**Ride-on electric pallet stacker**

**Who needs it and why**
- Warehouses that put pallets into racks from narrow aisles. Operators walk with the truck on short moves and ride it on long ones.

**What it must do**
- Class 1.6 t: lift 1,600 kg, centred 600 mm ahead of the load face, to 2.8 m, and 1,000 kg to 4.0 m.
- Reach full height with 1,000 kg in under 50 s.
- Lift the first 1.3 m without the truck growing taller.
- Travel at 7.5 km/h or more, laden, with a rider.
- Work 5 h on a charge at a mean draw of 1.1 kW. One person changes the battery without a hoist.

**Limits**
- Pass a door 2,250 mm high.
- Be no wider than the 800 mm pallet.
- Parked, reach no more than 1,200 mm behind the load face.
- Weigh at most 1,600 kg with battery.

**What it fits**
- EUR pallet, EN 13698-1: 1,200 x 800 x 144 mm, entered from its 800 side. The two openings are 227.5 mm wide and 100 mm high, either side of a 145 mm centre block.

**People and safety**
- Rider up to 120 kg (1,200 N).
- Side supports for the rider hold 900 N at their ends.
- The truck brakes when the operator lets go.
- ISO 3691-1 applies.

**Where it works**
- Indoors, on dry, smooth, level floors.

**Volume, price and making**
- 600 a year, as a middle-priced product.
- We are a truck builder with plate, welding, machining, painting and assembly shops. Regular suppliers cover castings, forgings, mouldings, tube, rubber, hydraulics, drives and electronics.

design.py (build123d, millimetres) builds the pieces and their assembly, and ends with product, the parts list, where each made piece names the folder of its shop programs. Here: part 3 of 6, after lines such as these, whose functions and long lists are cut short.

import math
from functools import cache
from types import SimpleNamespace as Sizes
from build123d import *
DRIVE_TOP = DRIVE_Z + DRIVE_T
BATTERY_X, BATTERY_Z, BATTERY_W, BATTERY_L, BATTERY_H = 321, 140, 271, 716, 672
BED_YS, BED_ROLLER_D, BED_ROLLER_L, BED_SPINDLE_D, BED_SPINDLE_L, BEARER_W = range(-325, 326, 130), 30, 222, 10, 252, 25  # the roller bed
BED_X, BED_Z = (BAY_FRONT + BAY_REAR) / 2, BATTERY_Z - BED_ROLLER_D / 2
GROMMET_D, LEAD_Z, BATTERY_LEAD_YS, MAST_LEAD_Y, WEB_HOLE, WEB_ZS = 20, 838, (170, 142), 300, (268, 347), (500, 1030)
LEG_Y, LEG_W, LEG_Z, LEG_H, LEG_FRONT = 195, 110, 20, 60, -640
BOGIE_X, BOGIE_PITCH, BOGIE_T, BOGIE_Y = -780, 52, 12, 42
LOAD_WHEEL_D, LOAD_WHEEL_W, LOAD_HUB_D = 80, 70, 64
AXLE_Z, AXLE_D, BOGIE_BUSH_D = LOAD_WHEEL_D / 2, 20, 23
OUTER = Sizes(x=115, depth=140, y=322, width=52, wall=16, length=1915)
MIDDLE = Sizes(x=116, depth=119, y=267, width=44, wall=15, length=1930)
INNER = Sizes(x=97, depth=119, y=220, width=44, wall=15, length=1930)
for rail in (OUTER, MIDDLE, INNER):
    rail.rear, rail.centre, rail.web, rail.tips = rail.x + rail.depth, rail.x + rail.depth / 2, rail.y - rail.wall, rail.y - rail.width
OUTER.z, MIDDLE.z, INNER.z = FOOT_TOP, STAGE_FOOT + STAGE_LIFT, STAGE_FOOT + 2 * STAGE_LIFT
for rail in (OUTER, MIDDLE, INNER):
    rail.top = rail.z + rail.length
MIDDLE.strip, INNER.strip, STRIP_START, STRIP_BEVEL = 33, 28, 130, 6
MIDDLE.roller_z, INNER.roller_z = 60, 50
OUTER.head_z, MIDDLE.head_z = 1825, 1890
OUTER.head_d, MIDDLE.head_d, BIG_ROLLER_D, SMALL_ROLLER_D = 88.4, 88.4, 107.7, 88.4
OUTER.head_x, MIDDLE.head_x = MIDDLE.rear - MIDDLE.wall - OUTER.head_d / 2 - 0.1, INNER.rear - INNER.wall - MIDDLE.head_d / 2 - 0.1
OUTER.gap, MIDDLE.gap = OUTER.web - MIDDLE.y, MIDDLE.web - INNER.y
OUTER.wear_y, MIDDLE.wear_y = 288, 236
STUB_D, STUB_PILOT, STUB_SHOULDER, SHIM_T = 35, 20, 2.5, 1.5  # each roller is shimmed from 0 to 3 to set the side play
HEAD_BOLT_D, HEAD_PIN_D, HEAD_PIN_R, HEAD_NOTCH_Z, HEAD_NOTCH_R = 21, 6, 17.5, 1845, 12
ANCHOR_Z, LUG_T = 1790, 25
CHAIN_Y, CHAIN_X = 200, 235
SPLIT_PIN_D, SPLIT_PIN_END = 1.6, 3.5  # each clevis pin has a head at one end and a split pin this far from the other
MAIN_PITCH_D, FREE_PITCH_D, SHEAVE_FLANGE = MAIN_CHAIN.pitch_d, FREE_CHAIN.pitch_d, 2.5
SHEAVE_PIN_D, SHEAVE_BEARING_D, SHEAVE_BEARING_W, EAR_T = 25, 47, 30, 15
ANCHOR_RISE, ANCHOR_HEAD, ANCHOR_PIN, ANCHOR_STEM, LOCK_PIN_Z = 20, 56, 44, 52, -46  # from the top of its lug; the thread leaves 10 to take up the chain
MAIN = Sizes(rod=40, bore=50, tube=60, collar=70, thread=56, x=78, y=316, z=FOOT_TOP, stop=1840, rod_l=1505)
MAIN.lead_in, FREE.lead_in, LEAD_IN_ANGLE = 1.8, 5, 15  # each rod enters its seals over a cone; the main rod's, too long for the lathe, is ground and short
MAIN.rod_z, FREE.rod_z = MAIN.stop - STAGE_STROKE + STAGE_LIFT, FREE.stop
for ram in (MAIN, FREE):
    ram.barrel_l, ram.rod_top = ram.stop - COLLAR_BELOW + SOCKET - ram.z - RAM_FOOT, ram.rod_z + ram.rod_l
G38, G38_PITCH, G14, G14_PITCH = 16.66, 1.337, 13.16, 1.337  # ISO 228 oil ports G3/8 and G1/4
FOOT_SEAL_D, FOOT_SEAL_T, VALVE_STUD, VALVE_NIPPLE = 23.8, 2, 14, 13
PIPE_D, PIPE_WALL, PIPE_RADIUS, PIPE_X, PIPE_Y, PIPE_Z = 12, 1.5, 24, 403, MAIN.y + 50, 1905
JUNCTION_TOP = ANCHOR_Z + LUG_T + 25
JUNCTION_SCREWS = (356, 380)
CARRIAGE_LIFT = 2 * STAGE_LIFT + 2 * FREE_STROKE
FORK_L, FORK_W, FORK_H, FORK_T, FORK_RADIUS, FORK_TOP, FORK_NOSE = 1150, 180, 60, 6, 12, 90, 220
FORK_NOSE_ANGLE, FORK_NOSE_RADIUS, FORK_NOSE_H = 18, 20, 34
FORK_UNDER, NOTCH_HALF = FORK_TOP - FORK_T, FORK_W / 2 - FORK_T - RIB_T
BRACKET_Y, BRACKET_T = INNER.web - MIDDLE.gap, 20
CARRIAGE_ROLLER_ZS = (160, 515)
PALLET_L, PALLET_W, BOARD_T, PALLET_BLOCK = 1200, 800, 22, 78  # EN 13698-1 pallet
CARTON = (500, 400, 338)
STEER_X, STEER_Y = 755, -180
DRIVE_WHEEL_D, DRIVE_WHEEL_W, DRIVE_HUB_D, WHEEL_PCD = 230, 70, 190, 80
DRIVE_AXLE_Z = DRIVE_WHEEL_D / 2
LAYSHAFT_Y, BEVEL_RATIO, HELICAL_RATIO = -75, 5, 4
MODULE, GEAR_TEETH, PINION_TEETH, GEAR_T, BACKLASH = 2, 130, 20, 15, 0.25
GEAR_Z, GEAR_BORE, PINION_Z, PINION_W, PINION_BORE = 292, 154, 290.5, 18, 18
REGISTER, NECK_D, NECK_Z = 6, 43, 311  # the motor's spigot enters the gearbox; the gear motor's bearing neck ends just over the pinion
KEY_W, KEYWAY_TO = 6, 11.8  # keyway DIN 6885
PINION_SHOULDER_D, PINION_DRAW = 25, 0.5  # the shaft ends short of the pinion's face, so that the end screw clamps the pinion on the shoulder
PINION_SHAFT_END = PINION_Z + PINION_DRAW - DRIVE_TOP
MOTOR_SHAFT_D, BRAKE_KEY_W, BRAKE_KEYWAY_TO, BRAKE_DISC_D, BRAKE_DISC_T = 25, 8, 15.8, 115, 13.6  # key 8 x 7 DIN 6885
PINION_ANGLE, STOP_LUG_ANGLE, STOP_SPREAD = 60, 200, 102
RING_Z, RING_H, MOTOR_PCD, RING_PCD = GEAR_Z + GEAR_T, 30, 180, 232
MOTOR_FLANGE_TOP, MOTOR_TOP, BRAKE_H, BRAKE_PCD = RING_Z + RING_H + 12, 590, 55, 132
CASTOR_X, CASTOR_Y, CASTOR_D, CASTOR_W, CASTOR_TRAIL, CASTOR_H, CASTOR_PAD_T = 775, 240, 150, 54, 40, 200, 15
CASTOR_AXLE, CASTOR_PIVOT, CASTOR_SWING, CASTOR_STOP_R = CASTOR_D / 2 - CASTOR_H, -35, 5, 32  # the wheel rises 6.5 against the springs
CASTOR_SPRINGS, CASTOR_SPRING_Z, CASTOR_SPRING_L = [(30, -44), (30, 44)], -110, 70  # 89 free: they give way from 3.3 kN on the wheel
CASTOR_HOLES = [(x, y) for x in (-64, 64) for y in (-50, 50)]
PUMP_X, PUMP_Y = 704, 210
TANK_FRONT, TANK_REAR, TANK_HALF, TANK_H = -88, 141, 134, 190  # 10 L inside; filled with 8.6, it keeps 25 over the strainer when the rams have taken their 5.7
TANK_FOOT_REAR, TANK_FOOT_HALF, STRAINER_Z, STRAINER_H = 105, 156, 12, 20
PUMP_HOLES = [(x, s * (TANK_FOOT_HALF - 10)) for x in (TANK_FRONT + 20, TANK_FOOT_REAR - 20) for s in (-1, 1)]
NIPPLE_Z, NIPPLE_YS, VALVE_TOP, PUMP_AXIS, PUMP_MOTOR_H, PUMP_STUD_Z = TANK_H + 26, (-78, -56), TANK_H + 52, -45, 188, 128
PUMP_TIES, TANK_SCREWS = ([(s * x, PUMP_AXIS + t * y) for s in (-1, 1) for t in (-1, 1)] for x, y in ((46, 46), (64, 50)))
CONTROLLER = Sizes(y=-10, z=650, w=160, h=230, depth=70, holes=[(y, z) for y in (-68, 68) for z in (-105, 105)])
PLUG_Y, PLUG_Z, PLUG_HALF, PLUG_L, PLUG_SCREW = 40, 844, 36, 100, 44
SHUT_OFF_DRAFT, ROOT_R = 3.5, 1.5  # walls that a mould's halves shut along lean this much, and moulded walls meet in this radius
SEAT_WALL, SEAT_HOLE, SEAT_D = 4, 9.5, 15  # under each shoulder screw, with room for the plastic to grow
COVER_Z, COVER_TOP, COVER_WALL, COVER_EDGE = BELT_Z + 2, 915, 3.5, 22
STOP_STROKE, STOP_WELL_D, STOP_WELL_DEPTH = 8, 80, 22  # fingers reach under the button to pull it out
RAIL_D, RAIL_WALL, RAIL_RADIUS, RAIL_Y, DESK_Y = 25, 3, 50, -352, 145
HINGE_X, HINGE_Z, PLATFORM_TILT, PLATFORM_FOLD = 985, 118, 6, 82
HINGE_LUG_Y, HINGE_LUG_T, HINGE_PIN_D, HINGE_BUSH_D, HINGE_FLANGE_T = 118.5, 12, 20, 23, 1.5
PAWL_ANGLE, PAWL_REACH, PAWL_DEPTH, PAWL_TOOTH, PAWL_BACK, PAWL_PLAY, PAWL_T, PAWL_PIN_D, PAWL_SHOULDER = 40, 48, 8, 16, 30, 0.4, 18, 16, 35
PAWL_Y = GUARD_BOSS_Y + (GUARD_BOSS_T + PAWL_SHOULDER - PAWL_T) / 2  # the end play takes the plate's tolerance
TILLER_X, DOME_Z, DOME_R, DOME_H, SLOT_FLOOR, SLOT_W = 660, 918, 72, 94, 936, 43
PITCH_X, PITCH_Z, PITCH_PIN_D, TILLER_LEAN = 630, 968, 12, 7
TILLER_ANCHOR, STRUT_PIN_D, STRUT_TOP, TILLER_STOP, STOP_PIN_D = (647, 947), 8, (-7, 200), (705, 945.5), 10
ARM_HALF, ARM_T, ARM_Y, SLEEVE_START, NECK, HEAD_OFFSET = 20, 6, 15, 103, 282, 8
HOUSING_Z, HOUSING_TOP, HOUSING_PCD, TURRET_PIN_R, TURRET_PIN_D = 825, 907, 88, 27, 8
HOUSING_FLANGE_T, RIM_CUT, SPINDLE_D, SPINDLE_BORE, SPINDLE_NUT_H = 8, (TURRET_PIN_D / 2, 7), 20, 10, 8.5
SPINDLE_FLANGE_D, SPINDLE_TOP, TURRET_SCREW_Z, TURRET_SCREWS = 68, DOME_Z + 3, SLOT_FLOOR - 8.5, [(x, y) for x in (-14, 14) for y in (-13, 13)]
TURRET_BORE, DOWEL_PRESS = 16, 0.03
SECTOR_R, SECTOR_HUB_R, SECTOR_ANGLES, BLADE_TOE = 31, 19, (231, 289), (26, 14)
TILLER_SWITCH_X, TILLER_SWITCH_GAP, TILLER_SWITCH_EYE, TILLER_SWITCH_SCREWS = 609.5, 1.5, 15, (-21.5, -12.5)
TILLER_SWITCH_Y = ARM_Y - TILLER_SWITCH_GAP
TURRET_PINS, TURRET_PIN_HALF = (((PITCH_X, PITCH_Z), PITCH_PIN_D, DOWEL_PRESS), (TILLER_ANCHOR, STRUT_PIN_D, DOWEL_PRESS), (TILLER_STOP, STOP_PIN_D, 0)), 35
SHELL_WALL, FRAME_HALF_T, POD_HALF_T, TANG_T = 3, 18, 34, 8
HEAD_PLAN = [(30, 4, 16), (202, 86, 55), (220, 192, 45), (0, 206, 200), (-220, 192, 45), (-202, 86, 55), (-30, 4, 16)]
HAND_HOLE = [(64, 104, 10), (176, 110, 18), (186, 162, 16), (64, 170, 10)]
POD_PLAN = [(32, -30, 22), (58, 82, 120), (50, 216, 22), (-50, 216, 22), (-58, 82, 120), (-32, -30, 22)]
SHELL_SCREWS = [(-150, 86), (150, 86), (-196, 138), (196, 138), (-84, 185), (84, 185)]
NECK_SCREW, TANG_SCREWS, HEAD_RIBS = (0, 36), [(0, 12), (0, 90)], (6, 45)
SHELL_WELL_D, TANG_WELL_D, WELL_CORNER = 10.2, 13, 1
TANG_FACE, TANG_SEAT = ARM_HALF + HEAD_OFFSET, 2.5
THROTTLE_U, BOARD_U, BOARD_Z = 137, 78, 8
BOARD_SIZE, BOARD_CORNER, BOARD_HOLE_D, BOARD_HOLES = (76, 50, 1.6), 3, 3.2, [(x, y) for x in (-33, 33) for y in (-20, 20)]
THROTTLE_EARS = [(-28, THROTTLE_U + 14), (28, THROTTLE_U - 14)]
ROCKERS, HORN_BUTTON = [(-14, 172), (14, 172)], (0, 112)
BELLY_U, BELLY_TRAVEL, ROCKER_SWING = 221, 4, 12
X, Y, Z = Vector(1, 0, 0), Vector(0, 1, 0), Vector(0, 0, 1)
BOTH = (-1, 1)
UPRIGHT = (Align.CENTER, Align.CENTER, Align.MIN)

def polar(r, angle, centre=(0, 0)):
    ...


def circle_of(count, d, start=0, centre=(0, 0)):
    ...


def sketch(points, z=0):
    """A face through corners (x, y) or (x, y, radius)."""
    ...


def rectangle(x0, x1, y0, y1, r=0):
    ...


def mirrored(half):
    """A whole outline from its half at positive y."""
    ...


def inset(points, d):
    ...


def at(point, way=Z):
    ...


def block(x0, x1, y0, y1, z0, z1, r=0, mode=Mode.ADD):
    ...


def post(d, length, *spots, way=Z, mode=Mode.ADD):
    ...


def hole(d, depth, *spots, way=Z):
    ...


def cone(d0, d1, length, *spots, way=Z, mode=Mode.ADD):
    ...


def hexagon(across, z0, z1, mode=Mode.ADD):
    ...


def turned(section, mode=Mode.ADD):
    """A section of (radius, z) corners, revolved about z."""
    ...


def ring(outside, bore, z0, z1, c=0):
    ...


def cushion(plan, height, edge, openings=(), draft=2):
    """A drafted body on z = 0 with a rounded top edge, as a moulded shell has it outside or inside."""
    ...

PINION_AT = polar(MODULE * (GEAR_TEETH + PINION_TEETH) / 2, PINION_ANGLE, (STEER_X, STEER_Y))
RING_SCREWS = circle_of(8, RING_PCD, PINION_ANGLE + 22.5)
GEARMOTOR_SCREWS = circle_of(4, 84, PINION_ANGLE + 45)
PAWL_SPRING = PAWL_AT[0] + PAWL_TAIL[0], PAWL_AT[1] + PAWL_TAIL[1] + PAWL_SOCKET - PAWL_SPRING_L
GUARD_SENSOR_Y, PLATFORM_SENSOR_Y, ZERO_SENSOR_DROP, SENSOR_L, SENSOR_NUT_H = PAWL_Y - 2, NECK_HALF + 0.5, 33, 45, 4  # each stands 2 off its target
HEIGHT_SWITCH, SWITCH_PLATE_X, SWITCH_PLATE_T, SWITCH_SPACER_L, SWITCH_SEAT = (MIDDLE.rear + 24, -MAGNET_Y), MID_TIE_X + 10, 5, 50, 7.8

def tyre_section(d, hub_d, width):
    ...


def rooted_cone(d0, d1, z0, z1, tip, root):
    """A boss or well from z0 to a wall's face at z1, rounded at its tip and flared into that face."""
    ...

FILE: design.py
def spindle_section():
    z0, seat, flange, bore = HOUSING_Z, HOUSING_TOP - 8, (SPINDLE_FLANGE_D - 0.04) / 2, SPINDLE_BORE / 2
    k5 = (SPINDLE_D + 0.01) / 2  # 20 k5 for the upper bearing 6004; the nut draws up the lower one
    return [(bore, z0 - 35), (7.5, z0 - 35), (8, z0 - 34.5), (8, z0 - 12), (9, z0 - 12), (10, z0 - 11), (10, seat - 14), (k5, seat - 12), (k5, seat), (13, seat), (13, HOUSING_TOP + 1),
            (flange - 1, HOUSING_TOP + 1), (flange, HOUSING_TOP + 2), (flange, SPINDLE_TOP - 0.5), (flange - 0.5, SPINDLE_TOP), (bore, SPINDLE_TOP)]


def make_tiller_spindle():
    with BuildPart() as p:
        turned(spindle_section())
        hole(8, SPINDLE_TOP - HOUSING_TOP - 1, *((*spot, SPINDLE_TOP) for spot in TURRET_SCREWS), way=-Z)
        hole(TURRET_PIN_D, SPINDLE_TOP - HOUSING_TOP - 1, (-TURRET_PIN_R, 0, SPINDLE_TOP), way=-Z)
    return p.part


def dome_section():
    pilot, bore = SPINDLE_FLANGE_D / 2, TURRET_BORE / 2
    return [(pilot, DOME_Z), (DOME_R, DOME_Z), (DOME_R, DOME_Z + DOME_H, 66), (0, DOME_Z + DOME_H), (0, SLOT_FLOOR + 4), (bore, SLOT_FLOOR + 4), (bore, SPINDLE_TOP), (pilot, SPINDLE_TOP)]


def make_tiller_turret():
    with BuildPart() as p:
        turned(dome_section())
        block(-80, 80, -SLOT_W / 2, SLOT_W / 2, SLOT_FLOOR, DOME_Z + DOME_H, mode=Mode.SUBTRACT)
        for (x, z), d, press in TURRET_PINS:
            hole(d - press, 2 * DOME_R, (x - TILLER_X, -DOME_R, z), way=Y)
            for s in BOTH:
                hole(d + 6, 40, (x - TILLER_X, s * TURRET_PIN_HALF, z), way=s * Y)
        hole(TURRET_PIN_D, 6, (-TURRET_PIN_R, 0, SPINDLE_TOP))  # the stop pin also clocks the turret
        hole(9, SLOT_FLOOR - SPINDLE_TOP, *((*spot, SPINDLE_TOP) for spot in TURRET_SCREWS))
        hole(14, SLOT_FLOOR - TURRET_SCREW_Z, *((*spot, TURRET_SCREW_Z) for spot in TURRET_SCREWS))
        hole(4, 10, *((TILLER_SWITCH_X - TILLER_X, TILLER_SWITCH_Y + y, SLOT_FLOOR) for y in TILLER_SWITCH_SCREWS), way=-Z)
    return p.part


def in_arm(x, z):
    """A place of the truck as (across, along) the upright arm."""
    c, s = math.cos(math.radians(TILLER_LEAN)), math.sin(math.radians(TILLER_LEAN))
    return (x - PITCH_X) * c - (z - PITCH_Z) * s, (x - PITCH_X) * s + (z - PITCH_Z) * c


def make_tiller_blade():
    with BuildPart() as p:
        a, (first, last) = ARM_HALF, (angle + TILLER_LEAN for angle in SECTOR_ANGLES)
        toe = [(*in_arm(PITCH_X - x, SLOT_FLOOR), 3) for x in BLADE_TOE]
        crown = SECTOR_R / math.cos(math.radians(15))
        sector = [(-SECTOR_HUB_R, -9, 16), (*polar(SECTOR_HUB_R, first), 2), *toe, polar(SECTOR_R, last - 30), (*polar(crown, last - 15), SECTOR_R - 1), polar(SECTOR_R, last), (*polar(SECTOR_HUB_R, last), 2)]
        waist = [(a - 4, -10, 8), (a - 4, 24), (a, 32)]  # clears the gas spring's pin
        extrude(sketch([*sector, *waist, (a, NECK + 48, 3), (-a, NECK + 48, 3), (-a, SLEEVE_START), (-a - 4, SLEEVE_START), (-a - 4, SLEEVE_START - 12), (-a, SLEEVE_START - 25), (-a, 10)]), ARM_T)
        hole(PITCH_PIN_D + 2, ARM_T, (0, 0))
        hole(STRUT_PIN_D - DOWEL_PRESS, ARM_T, STRUT_TOP)
    return p.part


def make_tiller_web():
    with BuildPart() as p:
        extrude(sketch(rectangle(-ARM_Y, ARM_Y, 25, NECK - 5)), 4)
    return p.part


def make_tiller_tang():  # the head's steel spine
    with BuildPart() as p:
        end = TANG_SCREWS[1][1] + 10
        extrude(sketch([(-ARM_Y, -5), (ARM_Y, -5), (ARM_Y, end, 8), (-ARM_Y, end, 8)]), TANG_T)
        hole(6, TANG_T, *TANG_SCREWS)
        hole(11, TANG_T, NECK_SCREW)
    return p.part


def sleeve_body(wall):
    bottom, top = rectangle(-23.5, 27, -27, 27, 6), rectangle(HEAD_OFFSET - POD_HALF_T, HEAD_OFFSET + POD_HALF_T, -38, 38, 18)
    with BuildPart() as p:
        loft([sketch(inset(bottom, wall), SLEEVE_START + wall), sketch(inset(top, wall), NECK - 0.2)], ruled=True)
    return p.part


def make_tiller_sleeve():
    with BuildPart() as p:
        add(sleeve_body(0))
        add(sleeve_body(SHELL_WALL), mode=Mode.SUBTRACT)
        block(-ARM_HALF - 0.3, ARM_HALF + 0.3, -ARM_Y - ARM_T - 0.3, ARM_Y + ARM_T + 0.3, SLEEVE_START, SLEEVE_START + SHELL_WALL, mode=Mode.SUBTRACT)
    return p.part


@cache
def head_body(wall):
    """Half of the head, outside (wall 0) or inside: the loop grips and the pod between them, on the parting at z = 0."""
    holes = [inset([(s * x, u, r) for x, u, r in HAND_HOLE], -wall) for s in BOTH]
    with BuildPart() as p:
        add(cushion(inset(HEAD_PLAN, wall), FRAME_HALF_T - wall, 12 - wall, holes))
        add(cushion(inset(POD_PLAN, wall), POD_HALF_T - wall, 17 - wall, draft=SHUT_OFF_DRAFT))
        fillet([edge for edge in p.edges(Select.NEW) if edge.center().Z > 1], ROOT_R + wall)
    return p.part


def head_ribs():  # they bear on the arm's blades when a grip is pushed sideways
    ribs = [rectangle(*sorted((s * (ARM_Y + ARM_T + 0.5), s * 60)), u - 0.9, u + 0.9) for s in BOTH for u in HEAD_RIBS]
    return [Solid.make_loft([sketch(rib, -1).outer_wire(), sketch(inset(rib, -0.35), POD_HALF_T).outer_wire()], True) for rib in ribs]


@cache
def head_room():
    """The room in a half shell, less its ribs with their root radius."""
    with BuildPart() as p:
        add(head_body(SHELL_WALL))
        add(head_ribs(), mode=Mode.SUBTRACT)
        fillet([edge for edge in p.edges(Select.NEW) if edge.center().Z > 1], ROOT_R / 2)
    return p.part


def head_shell(*bosses):
    """What both half shells share: the ribbed wall, the open neck, and notches for the throttle shaft and the belly switch."""
    add(head_body(0))
    add(head_room() - bosses, mode=Mode.SUBTRACT)
    block(-60, 60, -40, 0, 0, 40, mode=Mode.SUBTRACT)
    hole(8.4, 150, (-75, THROTTLE_U, 0), way=X)
    block(-7.1, 7.1, POD_PLAN[2][1] - 8, POD_PLAN[2][1] + 4, 0, 5.6, mode=Mode.SUBTRACT)


def shell_bosses(d, spots, start):
    """Drafted bosses from the height start up into the wall."""
    roof = lambda x: (POD_HALF_T if abs(x) < 40 else FRAME_HALF_T) - SHELL_WALL + 0.05
    return [Pos(x, u) * rooted_cone(d, d + 1, start, roof(x), 0, ROOT_R) for x, u in spots]


def head_wells():
    with BuildPart() as p:
        with Locations(*SHELL_SCREWS, NECK_SCREW):
            add(rooted_cone(SHELL_WELL_D, SHELL_WELL_D + 1.4, 3, POD_HALF_T + 9, WELL_CORNER, 0))
    return p.part


def tang_wells():
    with BuildPart() as p:
        with Locations(*TANG_SCREWS):
            add(rooted_cone(TANG_WELL_D, TANG_WELL_D + 0.5, TANG_FACE + TANG_SEAT, POD_HALF_T + 2, WELL_CORNER, 0))
    return p.part


def make_head_rear():
    with BuildPart() as p:
        posts = [*((x, BOARD_U + u) for x, u in BOARD_HOLES), *THROTTLE_EARS]
        head_shell(*shell_bosses(SHELL_WELL_D + 4.4, [*SHELL_SCREWS, NECK_SCREW], 0), *shell_bosses(6.5, posts, BOARD_Z))
        add(head_wells(), mode=Mode.SUBTRACT)
        hole(4.6, 7, *SHELL_SCREWS, NECK_SCREW)
        hole(2.3, POD_HALF_T - SHELL_WALL - BOARD_Z - 3, *((*spot, BOARD_Z) for spot in posts))
    return p.part


def make_head_front():
    with BuildPart() as p:
        head_shell(*shell_bosses(9, [*SHELL_SCREWS, NECK_SCREW], 0), *shell_bosses(TANG_WELL_D + 5, TANG_SCREWS, TANG_FACE))
        add(tang_wells(), mode=Mode.SUBTRACT)
        hole(6.6, TANG_SEAT, *((*spot, TANG_FACE) for spot in TANG_SCREWS))
        hole(3.3, FRAME_HALF_T - SHELL_WALL, *SHELL_SCREWS)
        hole(3.3, POD_HALF_T - SHELL_WALL, NECK_SCREW)
        for x, u in ROCKERS:
            block(x - 6.35, x + 6.35, u - 9.46, u + 9.46, POD_HALF_T - 5, POD_HALF_T, mode=Mode.SUBTRACT)
        hole(12, 5, (*HORN_BUTTON, POD_HALF_T), way=-Z)
    return p.part


def paddle_body(wall):
    return cushion(inset([(-34, 0, 7), (0, -19, 15), (34, 0, 7), (0, 19, 15)], wall), 24 - wall, 4.5 - wall)


def make_throttle_paddle():
    with BuildPart() as p:
        add(paddle_body(0))
        add(paddle_body(2.5), mode=Mode.SUBTRACT)
        cone(12, 12.6, 22, (0, 0, 0))
        extrude(Face(Wire.make_circle(4)) & sketch(rectangle(-5, 5, -5, 3)), 8, dir=Z, mode=Mode.SUBTRACT)
        cone(6, 5.6, 13.5, (0, 0, 8), mode=Mode.SUBTRACT)
    return p.part


def belly_body(wall):
    return cushion(inset(rectangle(-48, 48, -32, 32, 24), wall), 32 - wall, 21 - wall)


def make_belly_button():
    with BuildPart() as p:
        add(belly_body(0))
        add(belly_body(2.5), mode=Mode.SUBTRACT)
        cone(14, 14.6, 22, (0, 0, 8))
        block(-4, 4, -4, 4, 8, 15, mode=Mode.SUBTRACT)
        cone(7.8, 7.4, 14.5, (0, 0, 15), mode=Mode.SUBTRACT)
    return p.part


def make_tiller_board():
    with BuildPart() as p:
        w, h, t = BOARD_SIZE
        extrude(sketch(rectangle(-w / 2, w / 2, -h / 2, h / 2, BOARD_CORNER)), t)
        hole(BOARD_HOLE_D, t, *BOARD_HOLES)
    return p.part


# ---------------------------------------------------------------- standard parts
@cache
def make_cap_screw(d, length):
    with BuildPart() as p:
        head = {4: 7, 5: 8.5, 6: 10, 8: 13, 10: 16, 12: 18}[d]
        turned([(0, -length), (d / 2, -length), (d / 2, 0), (head / 2, 0), (head / 2, d), (0, d)])
        hexagon(0.8 * d, 0.45 * d, d, Mode.SUBTRACT)
    return p.part


@cache
def make_button_screw(d, length):
    with BuildPart() as p:
        r, h = 0.875 * d, 0.55 * d
        turned([(0, -length), (d / 2, -length), (d / 2, 0), (r, 0), (r, h, 0.9 * h), (0, h)])
        hexagon(0.65 * d, 0.2 * d, h, Mode.SUBTRACT)
    return p.part


@cache
def make_hex_bolt(d, length):
    with BuildPart() as p:
        across, head = {10: (16, 6.4), 12: (18, 7.5)}[d]
        hexagon(across, 0, head)
        post(d, length, (0, 0, -length))
    return p.part


@cache
def make_tapping_screw(d, length):
    with BuildPart() as p:
        turned([(0, -length), (0.1 * d, -length), (d / 2, 0.8 * d - length), (d / 2, 0), (0.95 * d, 0), (0.95 * d, 0.83 * d, 0.4 * d), (0, 0.83 * d)])
    return p.part


def make_set_screw(d, length):
    with BuildPart() as p:
        post(d, length, (0, 0, -length))
        hexagon(d / 2, -d / 2, 0, Mode.SUBTRACT)
    return p.part


def make_nut(d, across, height):
    with BuildPart() as p:
        hexagon(across, 0, height)
        hole(d, height, (0, 0))
    return p.part


@cache
def make_dowel(d, length):
    with BuildPart() as p:
        turned(ring(d, 0, 0, length, d / 10))
    return p.part


@cache
def make_spring_pin(d, length):
    with BuildPart() as p:
        turned(ring(d + 0.1, 0.6 * d, 0, length, d / 20))
    return p.part


def make_clevis_pin(chain):
    with BuildPart() as p:
        r, (head, height), end = (chain.pin + DOWEL_PRESS) / 2, chain.pin_head, -chain.pin_l
        turned([(0, end), (r - 1, end), (r, end + 1), (r, 0), (head / 2, 0), (head / 2, height, 0.5), (0, height)])
        hole(SPLIT_PIN_D, 2 * chain.pin, (0, -chain.pin, end + SPLIT_PIN_END), way=Y)
    return p.part


def make_split_pin():
    with BuildPart() as p:
        w = 0.3 * SPLIT_PIN_D
        leg = [(-8.5, w), (-9.5, w, 1), (-14.5, w + 3), (-15, w + 2.3), (-10, 0)]
        extrude(Plane.XZ * sketch([(x, z, *r) for z, x, *r in mirrored([(3.2, 1.4, 1.2), (1, 1.4, 1), (0, w), *leg])]), w, both=True)
    return p.part


@cache
def make_ring(outside, bore, height):
    """A washer, bush, sleeve or bearing ring."""
    with BuildPart() as p:
        turned(ring(outside, bore, 0, height))
    return p.part


def make_flanged_bush():
    with BuildPart() as p:
        turned([(10.04, 0), (15, 0), (15, HINGE_FLANGE_T), (11.52, HINGE_FLANGE_T), (11.52, 13.5), (10.04, 13.5)])
    return p.part


def make_o_ring(bore, cord):
    with BuildPart() as p:
        Torus((bore + cord) / 2, cord / 2)
    return p.part


def make_disc_spring():
    with BuildPart() as p:
        turned([(10.2, 0.45), (20, 0), (20, 2.25), (10.2, 2.7)])  # pressed from 3.15 to 2.7: 4.5 kN
    return p.part

def make_fitted_bolt(d, shank, length):
    with BuildPart() as p:
        hexagon(1.5 * d, 0, 0.625 * d)
        r = (d + 1) / 2 - 0.01
        turned([(0, -length), (d / 2, -length), (d / 2, -shank), (r, -shank), (r, 0), (0, 0)])
    return p.part


def make_shoulder_screw(d, shoulder):
    with BuildPart() as p:
        thread, length, head, height = {8: (6, 11, 13, 5.5), 16: (12, 18, 24, 11)}[d]
        r = d / 2 - 0.02
        turned([(0, -shoulder - length), (thread / 2, -shoulder - length), (thread / 2, -shoulder), (r, -shoulder), (r, 0), (head / 2, 0), (head / 2, height), (0, height)])
        hexagon(d / 2, 0.4 * height, height, Mode.SUBTRACT)
    return p.part


def make_cover_screw():
    with BuildPart() as p:
        turned([(0, -SEAT_WALL - 9), (3, -SEAT_WALL - 9), (3, -SEAT_WALL), (4, -SEAT_WALL), (4, 0), (6.5, 0), (6.5, 3.1, 0.6), (0, 3.1)])
        block(-7, 7, -0.8, 0.8, 1.5, 4, mode=Mode.SUBTRACT)
    return p.part


def make_bearing_nut():
    with BuildPart() as p:
        turned([(10, 0), (16, 0), (16, SPINDLE_NUT_H - 1.5), (13, SPINDLE_NUT_H), (10, SPINDLE_NUT_H)])
    return p.part


def make_buffer(d, height):
    with BuildPart() as p:
        turned([(0, -8), (4, -8), (4, 0), (d / 2, 0), (d / 2, height, 3), (0, height)])
    return p.part


def make_grommet():
    with BuildPart() as p:
        r = GROMMET_D / 2
        turned([(6, -8), (r - 0.5, -8), (r + 0.3, -7), (r + 0.3, 0), (r + 3, 0), (r + 3, 2), (6, 2)])
    return p.part


def make_tube_plug():
    with BuildPart() as p:
        shank = RAIL_D / 2 - RAIL_WALL + 0.04
        turned([(0, -9), (shank - 1, -9), (shank, -8), (shank, 0), (RAIL_D / 2, 0), (RAIL_D / 2, 4, 3), (0, 4)])
    return p.part


def make_magnet():
    with BuildPart() as p:
        turned([(0, -8), (3, -8), (3, 0), (18, 0), (18, 10, 2), (0, 10)])
    return p.part


# ---------------------------------------------------------------- bought units but for their outsides
def make_roller_hub(gap, bolted):
    """The fixed part of a combined roller, with its side roller."""
    with BuildPart() as p:
        z0, middle = SHIM_T + STUB_SHOULDER * (not bolted), gap / 2 + 1.5
        turned([(0, z0), (24, z0), (24, middle - 6), (27, middle - 6), (27, middle + 6), (24, middle + 6), (24, gap - 2), (0, gap - 2)])
        post(12, 16, (-8, 0, gap - 6.3), way=X)
        for d, depth, x in ((20, 26, 0), (HEAD_BOLT_D, 8, 0), (HEAD_PIN_D, 10, HEAD_PIN_R)) if bolted else ((STUB_D, 21, 0),):
            hole(d, depth, (x, 0))
    return p.part


def make_roller_ring(d, gap):
    with BuildPart() as p:
        r, middle = d / 2, gap / 2 + 1.5
        turned([(24.02, 5), (r - 1, 5), (r, 6), (r, gap - 3), (r - 1, gap - 2), (24.02, gap - 2), (24.02, middle + 6.05), (27.02, middle + 6.05), (27.02, middle - 6.05), (24.02, middle - 6.05)])
    return p.part


def make_sheave_race():
    with BuildPart() as p:
        w = SHEAVE_BEARING_W / 2
        turned([(SHEAVE_PIN_D / 2, -w), (17, -w), (17, -8), (19, -8), (19, 8), (17, 8), (17, w), (SHEAVE_PIN_D / 2, w)])
    return p.part


def make_sheave_bearing():
    with BuildPart() as p:
        w, r = SHEAVE_BEARING_W / 2 - 0.5, SHEAVE_BEARING_D / 2 + 0.01
        turned([(17.02, -w), (r, -w), (r, w), (17.02, w), (17.02, 8.05), (19.02, 8.05), (19.02, -8.05), (17.02, -8.05)])
    return p.part


def make_chain_anchor(chain):
    with BuildPart() as p:
        r = chain.head / 2
        turned([(0, -ANCHOR_STEM), (6.5, -ANCHOR_STEM), (8, 1.5 - ANCHOR_STEM), (8, ANCHOR_RISE), (r, ANCHOR_RISE), (r, ANCHOR_HEAD - 1), (r - 1, ANCHOR_HEAD), (0, ANCHOR_HEAD)])
        block(-r, r, -chain.slot / 2, chain.slot / 2, ANCHOR_PIN - 11, ANCHOR_HEAD, mode=Mode.SUBTRACT)  # one slot for the leaves
        hole(chain.pin, chain.head, (0, -r, ANCHOR_PIN), way=Y)
        hole(4, 16, (-8, 0, LOCK_PIN_Z), way=X)
    return p.part


def make_burst_valve():
    """A hollow bolt into the ram's foot, with a banjo nipple toward +x."""
    with BuildPart() as p:
        post(G38, VALVE_STUD, (0, 0, -VALVE_STUD))
        post(32, 22, (0, 0))
        hexagon(24, 22, 30)
        post(17, 40, (0, 0, VALVE_NIPPLE), way=X)
        hole(10, VALVE_STUD + VALVE_NIPPLE + 6, (0, 0, -VALVE_STUD))
        hole(9, 40, (0, 0, VALVE_NIPPLE), way=X)
    return p.part


def make_elbow():
    """A banjo whose hollow bolt holds a hose-burst valve, so that a burst free-lift hose cannot drain the main rams."""
    with BuildPart() as p:
        reach = PIPE_Y - MAIN.y - MAIN.collar / 2 + 2
        post(G14, 7, (0, 0, -7))
        post(19, reach + 9, (0, 0))
        hexagon(19, reach + 9, reach + 17)
        post(19, 22, (0, 0, reach), way=X)
        hole(PIPE_D, 12, (10, 0, reach), way=X)
        hole(7, 10, (0, 0, reach), way=X)
        hole(7, reach + 9, (0, 0, -7))
    return p.part


def make_bleed_plug():
    with BuildPart() as p:
        post(G14, 7, (0, 0, -7))
        hexagon(17, 0, 9)
    return p.part


def make_junction():
    with BuildPart() as p:
        x, h = CHAIN_X + MAIN_PITCH_D, JUNCTION_TOP - ANCHOR_Z - LUG_T
        block(x - 13, PIPE_X + 12, -12, 12, 0, h)
        post(19, 14, (PIPE_X, 0, h), (x, 0, h))
        hole(PIPE_D, 19, (PIPE_X, 0, h - 5))
        hole(6.6, h, *((x, 0) for x in JUNCTION_SCREWS))
    return p.part


def make_gearbox():
    """Housing of the helical and bevel gearbox, about the steering axis."""
    with BuildPart() as p:
        post(200, GEAR_Z - 236, (0, 0, 236))
        post(136, 52, (0, LAYSHAFT_Y, 236))
        block(-40, 40, -112, -42, DRIVE_AXLE_Z, 240, 14)
        post(144, 82, (0, -122, DRIVE_AXLE_Z), way=Y)
        post(70, 19, (0, -41, DRIVE_AXLE_Z), way=Y)
        turn = Rot(0, 0, STOP_LUG_ANGLE)
        extrude(turn * sketch(rectangle(90, 148.5, -11, 11), 266), 22)
        extrude(turn * sketch(rectangle(136, 148.5, -11, 11), 288), 17)
        hole(124, 26, (0, LAYSHAFT_Y, 244))
        hole(34, 26, (0, 0, 244))
        hole(34, 30, (0, 0, 270))
        hole(GEAR_BORE, REGISTER + 1, (0, 0, GEAR_Z), way=-Z)
        hole(30.1, 70, (0, LAYSHAFT_Y, 174))
        hole(128, 56, (0, -106, DRIVE_AXLE_Z), way=Y)
        hole(40.05, 96, (0, -118, DRIVE_AXLE_Z), way=Y)
        hole(8, 18, *((*spot, GEAR_Z) for spot in circle_of(6, MOTOR_PCD)), way=-Z)
    return p.part


def make_gearbox_output():
    """Crown wheel, shaft and wheel flange, along z."""
    with BuildPart() as p:
        turned([(0, -117.9), (20, -117.9), (20, -62.5), (60, -62.5), (60, -50.1), (20, -50.1), (20, -21), (55, -21), (55, -6), (22.48, -6), (22.48, 7), (21.5, 8), (0, 8)])
        hole(12, 15, *((*spot, -21) for spot in circle_of(5, WHEEL_PCD)))
    return p.part


def make_layshaft():
    with BuildPart() as p:
        turned([(0, 150), (9, 150), (12, 176), (12, 180), (15, 180), (15, 244.1), (59.8, 244.1), (59.8, 269.9), (0, 269.9)])
    return p.part


def make_input_pinion():
    with BuildPart() as p:
        turned(ring(29.6, 16, 244.1, 269.9))
    return p.part


def make_drive_hub():
    with BuildPart() as p:
        r, w = DRIVE_HUB_D / 2, DRIVE_WHEEL_W / 2
        turned([(22.5, -6), (r - 13, -6), (r - 11, -w), (r, -w), (r, w), (r - 11, w), (r - 13, 6), (22.5, 6)])
        hole(13, 12, *((*spot, -6) for spot in circle_of(5, WHEEL_PCD)))
    return p.part


def make_drive_tyre():
    with BuildPart() as p:
        turned(tyre_section(DRIVE_WHEEL_D, DRIVE_HUB_D, DRIVE_WHEEL_W))
    return p.part


def make_slewing_inner():
    with BuildPart() as p:
        turned([(77, 0), (102, 0), (102, 12), (106, 16), (102, 20), (102, RING_H), (77, RING_H)])
        hole(9, RING_H, *circle_of(6, MOTOR_PCD))
    return p.part


def make_slewing_outer():
    with BuildPart() as p:
        turned([(102.03, 3), (127.5, 3), (127.5, RING_H + 3), (102.03, RING_H + 3), (102.03, 20.02), (106.05, 16), (102.03, 11.98)])
        hole(8, RING_H, *((*spot, 3) for spot in RING_SCREWS))
    return p.part


def make_traction_stator():
    with BuildPart() as p:
        seat, top = RING_Z + RING_H, MOTOR_TOP
        fins = [corner for z in range(400, 540, 14) for corner in ((73, z), (78, z), (78, z + 7), (73, z + 7))]
        spigot, end = GEAR_BORE / 2 - 0.02, GEAR_Z - REGISTER  # one spigot centres the slewing ring, the steering gear and the gearbox
        turned([(12.52, end), (spigot - 1, end), (spigot, end + 1), (spigot, seat), (100, seat), (100, MOTOR_FLANGE_TOP), (73, MOTOR_FLANGE_TOP), *fins, (73, 545), (78, 545), (78, top), (12.52, top),
                (12.52, 560), (48, 560), (48, 380), (12.52, 380)])
        block(-30, 30, 70, 92, 550, top)
        post(10, 12, *((x, 83, top) for x in (-20, 0, 20)))
        hole(9, 12, *((*spot, seat) for spot in circle_of(6, MOTOR_PCD)))
        hole(6, 18, *((*spot, top) for spot in circle_of(3, BRAKE_PCD, 30)), way=-Z)
    return p.part


def make_traction_rotor():
    with BuildPart() as p:
        top = MOTOR_TOP + BRAKE_H + 18
        turned([(0, 245), (8, 245), (8, 272), (12.5, 272), (12.5, 380.1), (20, 380.1), (20, 395), (47.5, 395), (47.5, 545), (20, 545), (20, 559.9), (12.5, 559.9), (12.5, MOTOR_TOP + 19), (11.5, MOTOR_TOP + 20), (6, MOTOR_TOP + 20), (6, top), (0, top)])
        block(8.5, BRAKE_KEYWAY_TO - 0.3, -BRAKE_KEY_W / 2, BRAKE_KEY_W / 2, MOTOR_TOP + 0.5, MOTOR_TOP + BRAKE_DISC_T)
    return p.part


def make_brake_disc():
    """It slides on the motor's keyed shaft, and floats between the end shield and the brake's armature."""
    with BuildPart() as p:
        turned(ring(BRAKE_DISC_D, MOTOR_SHAFT_D + 0.04, 0, BRAKE_DISC_T, 0.5))
        block(0, BRAKE_KEYWAY_TO, -BRAKE_KEY_W / 2 - 0.02, BRAKE_KEY_W / 2 + 0.02, 0, BRAKE_DISC_T, mode=Mode.SUBTRACT)
    return p.part


def make_brake():
    with BuildPart() as p:
        turned([(59, 0), (75, 0), (75, BRAKE_H), (14, BRAKE_H), (14, 14), (59, 14)])
        hole(6.6, BRAKE_H, *circle_of(3, BRAKE_PCD, 30))
        hole(4, 12, *((s * 34, 0, BRAKE_H) for s in BOTH), way=-Z)
    return p.part


def make_encoder():
    with BuildPart() as p:
        turned([(6.5, 0), (29, 0), (29, 22), (0, 22), (0, 19), (20.1, 19), (20.1, 4), (6.5, 4)])
        for s in BOTH:
            block(s * 27, s * 40, -6, 6, 0, 4)
        hole(4.5, 4, *((s * 34, 0) for s in BOTH))
    return p.part


def make_gearmotor():
    with BuildPart() as p:
        bore, neck = PINION_SHOULDER_D / 2 + 0.02, NECK_Z - DRIVE_TOP
        turned([(bore, neck), (NECK_D / 2, neck), (NECK_D / 2, -6), (24.95, -6), (24.95, 0), (49, 0), (49, 10), (33, 10), (33, 85), (35, 85), (35, 215), (26, 215), (26, 238), (0, 238), (0, 30),
                (20.05, 30), (20.05, 12), (bore, 12)])
        hole(6.6, 10, *GEARMOTOR_SCREWS)
    return p.part


def make_gearmotor_shaft():
    with BuildPart() as p:
        end, seat, shoulder = PINION_SHAFT_END, PINION_Z + PINION_W - DRIVE_TOP, PINION_SHOULDER_D / 2
        r, key = (PINION_BORE - 0.02) / 2, (KEY_W - 0.03) / 2  # shaft end 18 g6, on which the pinion slides by hand; key 6 h9
        turned([(0, end), (r - 1, end), (r, end + 1), (r, seat), (shoulder, seat), (shoulder, 12.05), (20, 12.05), (20, 29.95), (0, 29.95)])
        block(5.5, 11.5, -key, key, end + 2, seat - 1)
        hole(6, 18, (0, 0, end))
    return p.part


def make_castor_plate():
    with BuildPart() as p:
        block(-78, 78, -64, 64, -10, 0, 12)
        turned([(0, -10), (44, -10), (44, -18), (15, -18), (15, -28), (24, -28), (24, -34), (0, -34)])
        hole(11, 10, *((*spot, -10) for spot in CASTOR_HOLES))
    return p.part


def make_castor_fork():
    with BuildPart() as p:
        w, seat = CASTOR_W / 2 + 0.5, CASTOR_SPRING_Z + CASTOR_SPRING_L
        turned([(15.05, -18.05), (46, -18.05), (46, -40), (24.5, -40), (24.5, -27.95), (15.05, -27.95)])
        for s, (x, y) in zip(BOTH, CASTOR_SPRINGS):
            block(-30, x + 14, s * w, y + s * 14, seat, seat + 10)
            post(12, 8, (x, y, seat), way=-Z)
            cheek = [(-28, seat), (12, seat), (12, CASTOR_AXLE - 18, 10), (CASTOR_PIVOT - 20, CASTOR_AXLE - 18, 16)]
            extrude(Plane.XZ.offset(-s * (w + 10.1)) * sketch(cheek), 7, dir=s * Y)
            post(16, 11, (CASTOR_PIVOT, s * w, CASTOR_AXLE), way=s * Y)
            post(10, 11, (CASTOR_PIVOT + CASTOR_STOP_R, s * w, CASTOR_AXLE), way=s * Y)
    return p.part


def make_castor_arm():
    """It swings on the fork's pivots; each stop pin stands in a wider hole."""
    with BuildPart() as p:
        w = CASTOR_W / 2 + 0.5
        stop, play = polar(CASTOR_STOP_R, -CASTOR_SWING / 2, (CASTOR_PIVOT, CASTOR_AXLE)), CASTOR_STOP_R * math.radians(CASTOR_SWING)
        for s, (x, y) in zip(BOTH, CASTOR_SPRINGS):
            extrude(Plane.XZ.offset(-s * w) * sketch(rectangle(CASTOR_PIVOT - 14, CASTOR_TRAIL + 14, CASTOR_AXLE - 16, CASTOR_SPRING_Z, 4)), 10, dir=s * Y)
            block(x - 14, x + 14, s * w, y + s * 14, CASTOR_SPRING_Z - 10, CASTOR_SPRING_Z)
            post(12, 8, (x, y, CASTOR_SPRING_Z))
            hole(16.06, 10, (CASTOR_PIVOT, s * w, CASTOR_AXLE), way=s * Y)
            hole(10.02 + play, 10, (stop[0], s * w, stop[1]), way=s * Y)
        post(20, 2 * w, (CASTOR_TRAIL, -w, CASTOR_AXLE), way=Y)
    return p.part


def make_castor_wheel():
    with BuildPart() as p:
        r, w = CASTOR_D / 2, CASTOR_W / 2
        turned([(10.03, -w), (r, -w, 5), (r, w, 5), (10.03, w)])
    return p.part


def make_oil_tank():
    with BuildPart() as p:
        block(TANK_FRONT, TANK_FOOT_REAR, -TANK_FOOT_HALF, TANK_FOOT_HALF, 0, 4, 6)
        block(TANK_FRONT, TANK_REAR, -TANK_HALF, TANK_HALF, 4, TANK_H, 8)
        block(TANK_FRONT + 3, TANK_REAR - 3, 3 - TANK_HALF, TANK_HALF - 3, 7, TANK_H - 12, 5, Mode.SUBTRACT)
        post(40, 22, (95, 60, TANK_H))
        hole(96, 12, (0, PUMP_AXIS, TANK_H), way=-Z)
        hole(6, 12, *((*spot, TANK_H) for spot in TANK_SCREWS), way=-Z)
        hole(9, 4, *PUMP_HOLES)
    return p.part


def make_valve_block():
    """With its gear pump and strainer hanging in the tank."""
    with BuildPart() as p:
        block(-55, 55, PUMP_AXIS - 55, PUMP_AXIS + 55, TANK_H, VALVE_TOP, 4)
        block(-72, 72, PUMP_AXIS - 55, PUMP_AXIS + 55, TANK_H, TANK_H + 8, 4)
        hole(6.6, 8, *((*spot, TANK_H) for spot in TANK_SCREWS))
        block(-34, 34, PUMP_AXIS - 28, PUMP_AXIS + 28, TANK_H - 80, TANK_H, 10)
        post(16, TANK_H - 80 - STRAINER_Z, (0, PUMP_AXIS, STRAINER_Z))
        post(63, STRAINER_H, (0, PUMP_AXIS, STRAINER_Z))
        post(17, 26, *((55, y, NIPPLE_Z) for y in NIPPLE_YS), way=X)
        post(22, 30, (55, PUMP_AXIS + 25, NIPPLE_Z), way=X)
        post(36, 52, (-20, PUMP_AXIS + 55, NIPPLE_Z), way=Y)
        hole(6, 16, *((*spot, VALVE_TOP) for spot in PUMP_TIES), way=-Z)
    return p.part


def make_pump_motor():
    with BuildPart() as p:
        block(-55, 55, -55, 55, 0, 8, 6)
        turned([(0, 0), (54, 0), (54, 20), (57, 20), (57, PUMP_MOTOR_H - 22), (54, PUMP_MOTOR_H - 22), (54, PUMP_MOTOR_H, 5), (0, PUMP_MOTOR_H)])
        post(10, 28, *((50, s * 18, PUMP_STUD_Z) for s in BOTH), way=X)
        hole(6.6, 8, *((x, y - PUMP_AXIS) for x, y in PUMP_TIES))
    return p.part


def make_panel_unit(unit, studs=()):
    """A controller, contactor or fuse on its foot plate, with its terminal studs."""
    with BuildPart() as p:
        block(-unit.w / 2, unit.w / 2, -unit.h / 2, unit.h / 2, 0, 5, 5)
        block(2 - unit.w / 2, unit.w / 2 - 2, 17 - unit.h / 2, unit.h / 2 - 17, 5, unit.depth, 6)
        if studs:
            post(10, 10, *((*spot, unit.depth) for spot in studs))
        for s in BOTH if unit is CONTROLLER else ():  # sealed signal sockets
            block(-54, 54, s * (unit.h / 2 - 17), s * (unit.h / 2 - 7), 28, 58, 2)
        hole(5.5, 5, *unit.holes)
    return p.part


def make_battery_tray():
    with BuildPart() as p:
        block(0, BATTERY_W, -BATTERY_L / 2, BATTERY_L / 2, 0, BATTERY_H, 4)
        block(5, BATTERY_W - 5, 5 - BATTERY_L / 2, BATTERY_L / 2 - 5, 5, BATTERY_H, mode=Mode.SUBTRACT)
        hole(25, BATTERY_L, (BATTERY_W * 0.42, -BATTERY_L / 2, BATTERY_H - 28), way=Y)
    return p.part


def make_battery_cells():
    with BuildPart() as p:
        w, pitch, top = (BATTERY_W - 10) / 2, (BATTERY_L - 10) / 6, BATTERY_H - 48
        block(5, BATTERY_W - 5, -3 * pitch, 3 * pitch, 5, top - 10)
        cells = [(5 + (i + 0.5) * w, (k - 2.5) * pitch) for i in range(2) for k in range(6)]
        add([Pos(x - w / 2 + 2, y - pitch / 2 + 2, top - 10) * Solid.make_box(w - 4, pitch - 4, 10) for x, y in cells])
        post(30, 18, *((x - 30, y, top) for x, y in cells))
        post(22, 16, *((x + 25, y + s * 35, top) for x, y in cells for s in BOTH))
        post(14, pitch - 70, *((x + 25, y + 35, top + 8) for x, y in cells if y < 2 * pitch), way=Y)
        post(14, w, (cells[0][0] + 25, cells[0][1] - 35, top + 8), way=X)
    return p.part


def make_bed_roller():
    with BuildPart() as p:
        turned(ring(BED_ROLLER_D, BED_SPINDLE_D + 0.06, -BED_ROLLER_L / 2, BED_ROLLER_L / 2))
    return p.part


def make_bed_spindle():
    with BuildPart() as p:
        post(BED_SPINDLE_D, BED_SPINDLE_L, (0, 0, -BED_SPINDLE_L / 2))
        for s in BOTH:
            post(BED_SPINDLE_D + 4, 1.5, (0, 0, s * (BED_ROLLER_L / 2 + 0.1)), way=s * Z)
    return p.part


def make_battery_plug():
    with BuildPart() as p:
        block(-PLUG_SCREW - 8, PLUG_SCREW + 8, -16, 16, 0, 5, 3)
        block(-PLUG_HALF, PLUG_HALF, -16, 16, 5, PLUG_L, 3)
        hole(5.5, 5, *((s * PLUG_SCREW, 0) for s in BOTH))
    return p.part


def make_stop_switch():
    with BuildPart() as p:
        block(-39, 39, -30, 30, -62, 0, 6)
        post(10, 12, (-18, 30, -40), (18, 30, -40), way=Y)
        hole(5, 12, (-32, 0), (32, 0), way=-Z)
        hole(14.1, 16, (0, 0), way=-Z)
        hole(20.2, STOP_STROKE + 4, (0, 0, -16), way=-Z)
    return p.part


def make_stop_button():
    with BuildPart() as p:
        turned([(0, -20), (10, -20), (10, -16), (7, -16), (7, 51), (20, 53), (20, 69, 8), (0, 69)])
    return p.part


def make_panel_fitting(d, depth, rise):
    """A key switch or gauge that snaps into the top cover."""
    with BuildPart() as p:
        r = d / 2
        turned([(0, -depth), (r - 1, -depth), (r + 0.4, -COVER_WALL - 0.1), (r - 0.1, -COVER_WALL - 0.1), (r - 0.1, 0), (r + 3, 0), (r + 2, rise), (0, rise)])
    return p.part


def make_proximity_switch():
    with BuildPart() as p:
        post(12, SENSOR_L, (0, 0))
    return p.part


def make_block_switch():
    with BuildPart() as p:
        block(-7, 7, -15, 15, 0, 12, 2)
        hole(4.5, 12, (0, -10), (0, 10))
        hole(7.5, 12, *((0, s * 10, SWITCH_SEAT) for s in BOTH))
    return p.part


def make_tiller_switch():
    """Its active face looks along +y from y = 0."""
    with BuildPart() as p:
        block(-6, 6, -26, -0.5, 0, 20, 1)
        post(8, 0.5, (0, 0, TILLER_SWITCH_EYE), way=-Y)
        hole(4.5, 20, *((0, y) for y in TILLER_SWITCH_SCREWS))
        hole(7.5, 20, *((0, y, SWITCH_SEAT) for y in TILLER_SWITCH_SCREWS))
    return p.part


def make_angle_sensor():
    with BuildPart() as p:
        turned([(8.5, -33), (23, -33), (23, -17), (8.5, -17), (8.5, -19), (14.1, -19), (14.1, -31), (8.5, -31)])
        post(10, 33, *((0, s * 26.5, -33) for s in BOTH))
        hole(4.5, 33, *((0, s * 26.5, -33) for s in BOTH))
    return p.part


def strut_eye(neck):
    post(14, 11.6, (0, -5.8, 0), way=Y)
    post(*neck, (0, 0))
    hole(STRUT_PIN_D + 0.1, 12, (0, -6, 0), way=Y)


def make_strut_tube(d, length, rod_d):
    with BuildPart() as p:
        strut_eye((8, 22))
        post(d, length - 20, (0, 0, 20))
        hole(d - 3, length - 32, (0, 0, 26))
        hole(rod_d + 0.05, 7, (0, 0, length - 7))
    return p.part


def make_strut_rod(d, length, rod_d):
    with BuildPart() as p:
        strut_eye((rod_d, length))
        post(d - 3.05, 8, (0, 0, length - 8))
    return p.part


def make_throttle_unit():
    with BuildPart() as p:
        block(-20, 20, -12, 12, -12, 12, 3)
        for x, u in THROTTLE_EARS:
            u -= THROTTLE_U
            block(x / 2, x + math.copysign(5, x), u / 2.5, u + math.copysign(5, u), BOARD_Z - 3, BOARD_Z, 2)
            hole(3.2, 3, (x, u, BOARD_Z - 3))
        hole(8.05, 40, (-20, 0, 0), way=X)
        hole(16.1, 10.1, (-5.05, 0, 0), way=X)
    return p.part


def make_throttle_shaft():
    with BuildPart() as p:
        post(8, 150, (-75, 0, 0), way=X)
        post(16, 10, (-5, 0, 0), way=X)
        for s in BOTH:  # the flatted ends are tight in the paddles
            post(8.08, 9, (s * 66, 0, 0), way=s * X)
            block(s * 66, s * 80, -5, 5, 3, 5, mode=Mode.SUBTRACT)
    return p.part


def make_belly_switch():
    with BuildPart() as p:
        block(-14, 14, -10, 10, -25, -8.7, 2)
        block(-7, 7, -5.5, 5.5, -8.7, -5)
        post(20, 3, (0, 0, -5))
        block(-4.05, 4.05, -4.05, 4.05, -12, 0, mode=Mode.SUBTRACT)
        hole(13, BELLY_TRAVEL + 3, (0, 0, -15 - BELLY_TRAVEL))
    return p.part


def make_belly_plunger():
    with BuildPart() as p:
        block(-4, 4, -4, 4, -12, 8)
        block(-4.04, 4.04, -4.04, 4.04, 8, 15)  # tight in the button
        post(12.8, 3, (0, 0, -15))
    return p.part


def make_rocker():
    with BuildPart() as p:
        block(-9.5, 9.5, -6.35, 6.35, -11, 0)
        block(-3.9, 3.9, -2.4, 2.4, -17, -11)
        block(-10.5, 10.5, -7.5, 7.5, 0, 2)
        block(-8.5, 8.5, -5.1, 5.1, -3, 2, mode=Mode.SUBTRACT)
        hole(2.05, 12, (0, -6, 0), way=Y)
    return p.part


def make_rocker_key():
    with BuildPart() as p:
        knee = 3 * math.tan(math.radians(ROCKER_SWING / 2))
        extrude(Plane.XZ * sketch([(-7.5, -3), (knee, -3), polar(7.3, ROCKER_SWING, (knee, -3)), (7.5, 5), (-7.5, 3)]), 5, both=True)
        post(2, 11.8, (0, -5.9, 0), way=Y)
    return p.part


def make_push_button():
    with BuildPart() as p:
        turned([(0, -19), (5, -19), (6.4, -SHELL_WALL - 0.1), (5.9, -SHELL_WALL - 0.1), (5.9, 0), (8, 0), (8, 2), (5, 2), (5, 5, 2), (0, 5)])
    return p.part


def make_pallet():
    """z = 0 is the underside of the cross boards, where the forks bear."""
    with BuildPart() as p:
        rows = [(-PALLET_W / 2, 100), (-72.5, 145), (PALLET_W / 2 - 100, 100)]
        for x in (-145, -PALLET_L / 2 - 72.5, -PALLET_L):
            block(x, x + 145, -PALLET_W / 2, PALLET_W / 2, 0, BOARD_T)
            for y, w in rows:
                block(x, x + 145, y, y + w, -PALLET_BLOCK, 0)
        for y, w in rows:
            block(-PALLET_L, 0, y, y + w, -PALLET_BLOCK - BOARD_T, -PALLET_BLOCK)
        for y, w in ((-400, 145), (-214, 100), (-72.5, 145), (114, 100), (255, 145)):
            block(-PALLET_L, 0, y, y + w, BOARD_T, 2 * BOARD_T)
    return p.part


def make_carton():
    with BuildPart() as p:
        Box(CARTON[0] - 3, CARTON[1] - 3, CARTON[2], align=UPRIGHT)
        fillet(p.edges(), 5)
    return p.part


# ---------------------------------------------------------------- places; of a pair, the first is on the truck's left
def upright(y, x=0, z=0):
    """A plate sketched in (x, z), its thickness running from y toward the left."""
    return Plane((x, y, z), x_dir=X, z_dir=-Y).location


def flanking(y, t, centre=0, x=0, z=0):
    return [upright(centre - y, x, z), upright(centre + y + t, x, z)]


def across(x, y=0, z=0):
    """A plate sketched in (y, z), its thickness running from x to the rear."""
    return Plane((x, y, z), x_dir=Y, z_dir=X).location


def level_pair(z, t):
    return [Pos(0, 0, z + t) * Rot(180, 0, 0), Pos(0, 0, z)]


def lateral(x, y, z, way=1):
    """A round piece whose axis points to the right (1) or to the left (-1)."""
    return Plane((x, y, z), x_dir=X, z_dir=way * Y).location


def toward(a, b):
    return Plane(a, x_dir=Y.cross(b - a), z_dir=b - a).location


def copies(piece, places):
    return [place * piece for place in places]


def pointing(way, spots):
    return [at(spot, way) for spot in spots]


STEER = Pos(STEER_X, STEER_Y, 0)
DRIVE_AXLE = lateral(STEER_X, STEER_Y, DRIVE_AXLE_Z)
PINION = Pos(*PINION_AT, 0) * Rot(0, 0, PINION_ANGLE + 180 + 180 / PINION_TEETH + (PINION_ANGLE % (360 / GEAR_TEETH)) * GEAR_TEETH / PINION_TEETH)
CASTOR = Pos(CASTOR_X, CASTOR_Y, CASTOR_H)
PUMP = Pos(PUMP_X, PUMP_Y, DRIVE_TOP)
CARRIAGE = Pos(0, 0, CARRIAGE_LIFT)
PLATFORM = Pos(HINGE_X, 0, HINGE_Z) * Rot(0, -PLATFORM_TILT, 0)
TURRET = Pos(TILLER_X, 0, 0)
ARM = Pos(PITCH_X, 0, PITCH_Z) * Rot(0, TILLER_LEAN, 0)
HEAD = ARM * across(HEAD_OFFSET, 0, NECK)
HEAD_FRONT = HEAD * Rot(0, 180, 0)
BELLY = HEAD * Plane((0, BELLY_U, 0), x_dir=X, z_dir=Y).location
LOAD_WHEELS = [lateral(BOGIE_X + k * BOGIE_PITCH, s * LEG_Y, AXLE_Z) for s in BOTH for k in BOTH]
LOAD_BEARINGS = [wheel * Pos(0, 0, z) for wheel in LOAD_WHEELS for z in (-LOAD_WHEEL_W / 2, LOAD_WHEEL_W / 2 - 14)]
MIDDLE_ROLLERS = [lateral(OUTER.centre, s * MIDDLE.y, MIDDLE.z + MIDDLE.roller_z, s) for s in BOTH]
SMALL_ROLLERS = [lateral(MIDDLE.centre, s * INNER.y, INNER.z + INNER.roller_z, s) for s in BOTH]
SMALL_ROLLERS += [CARRIAGE * lateral(INNER.centre, s * BRACKET_Y, z, s) for s in BOTH for z in CARRIAGE_ROLLER_ZS]
OUTER_HEADS, MIDDLE_HEADS = ([lateral(rail.head_x, s * rail.web, rail.z + rail.head_z, -s) for s in BOTH] for rail in (OUTER, MIDDLE))
HEAD_BOLTS = [lateral(rail.head_x, s * rail.y, rail.z + rail.head_z, s) for rail in (OUTER, MIDDLE) for s in BOTH]
FORK_NOSES = [CARRIAGE * Pos(FORK_NOSE - FORK_L - FORK_T * math.sin(math.radians(FORK_NOSE_ANGLE)), s * LEG_Y, FORK_UNDER) for s in BOTH]
BED_ROLLERS = pointing(X, [(BED_X, y, BED_Z) for y in BED_YS])
PAWL_SPRINGS = [Vector(PAWL_SPRING[0], s * (PAWL_Y + PAWL_T / 2), PAWL_SPRING[1]) for s in BOTH]
ROCKER_AT = [HEAD_FRONT * Pos(*spot, POD_HALF_T) * Rot(0, 0, 90) for spot in ROCKERS]
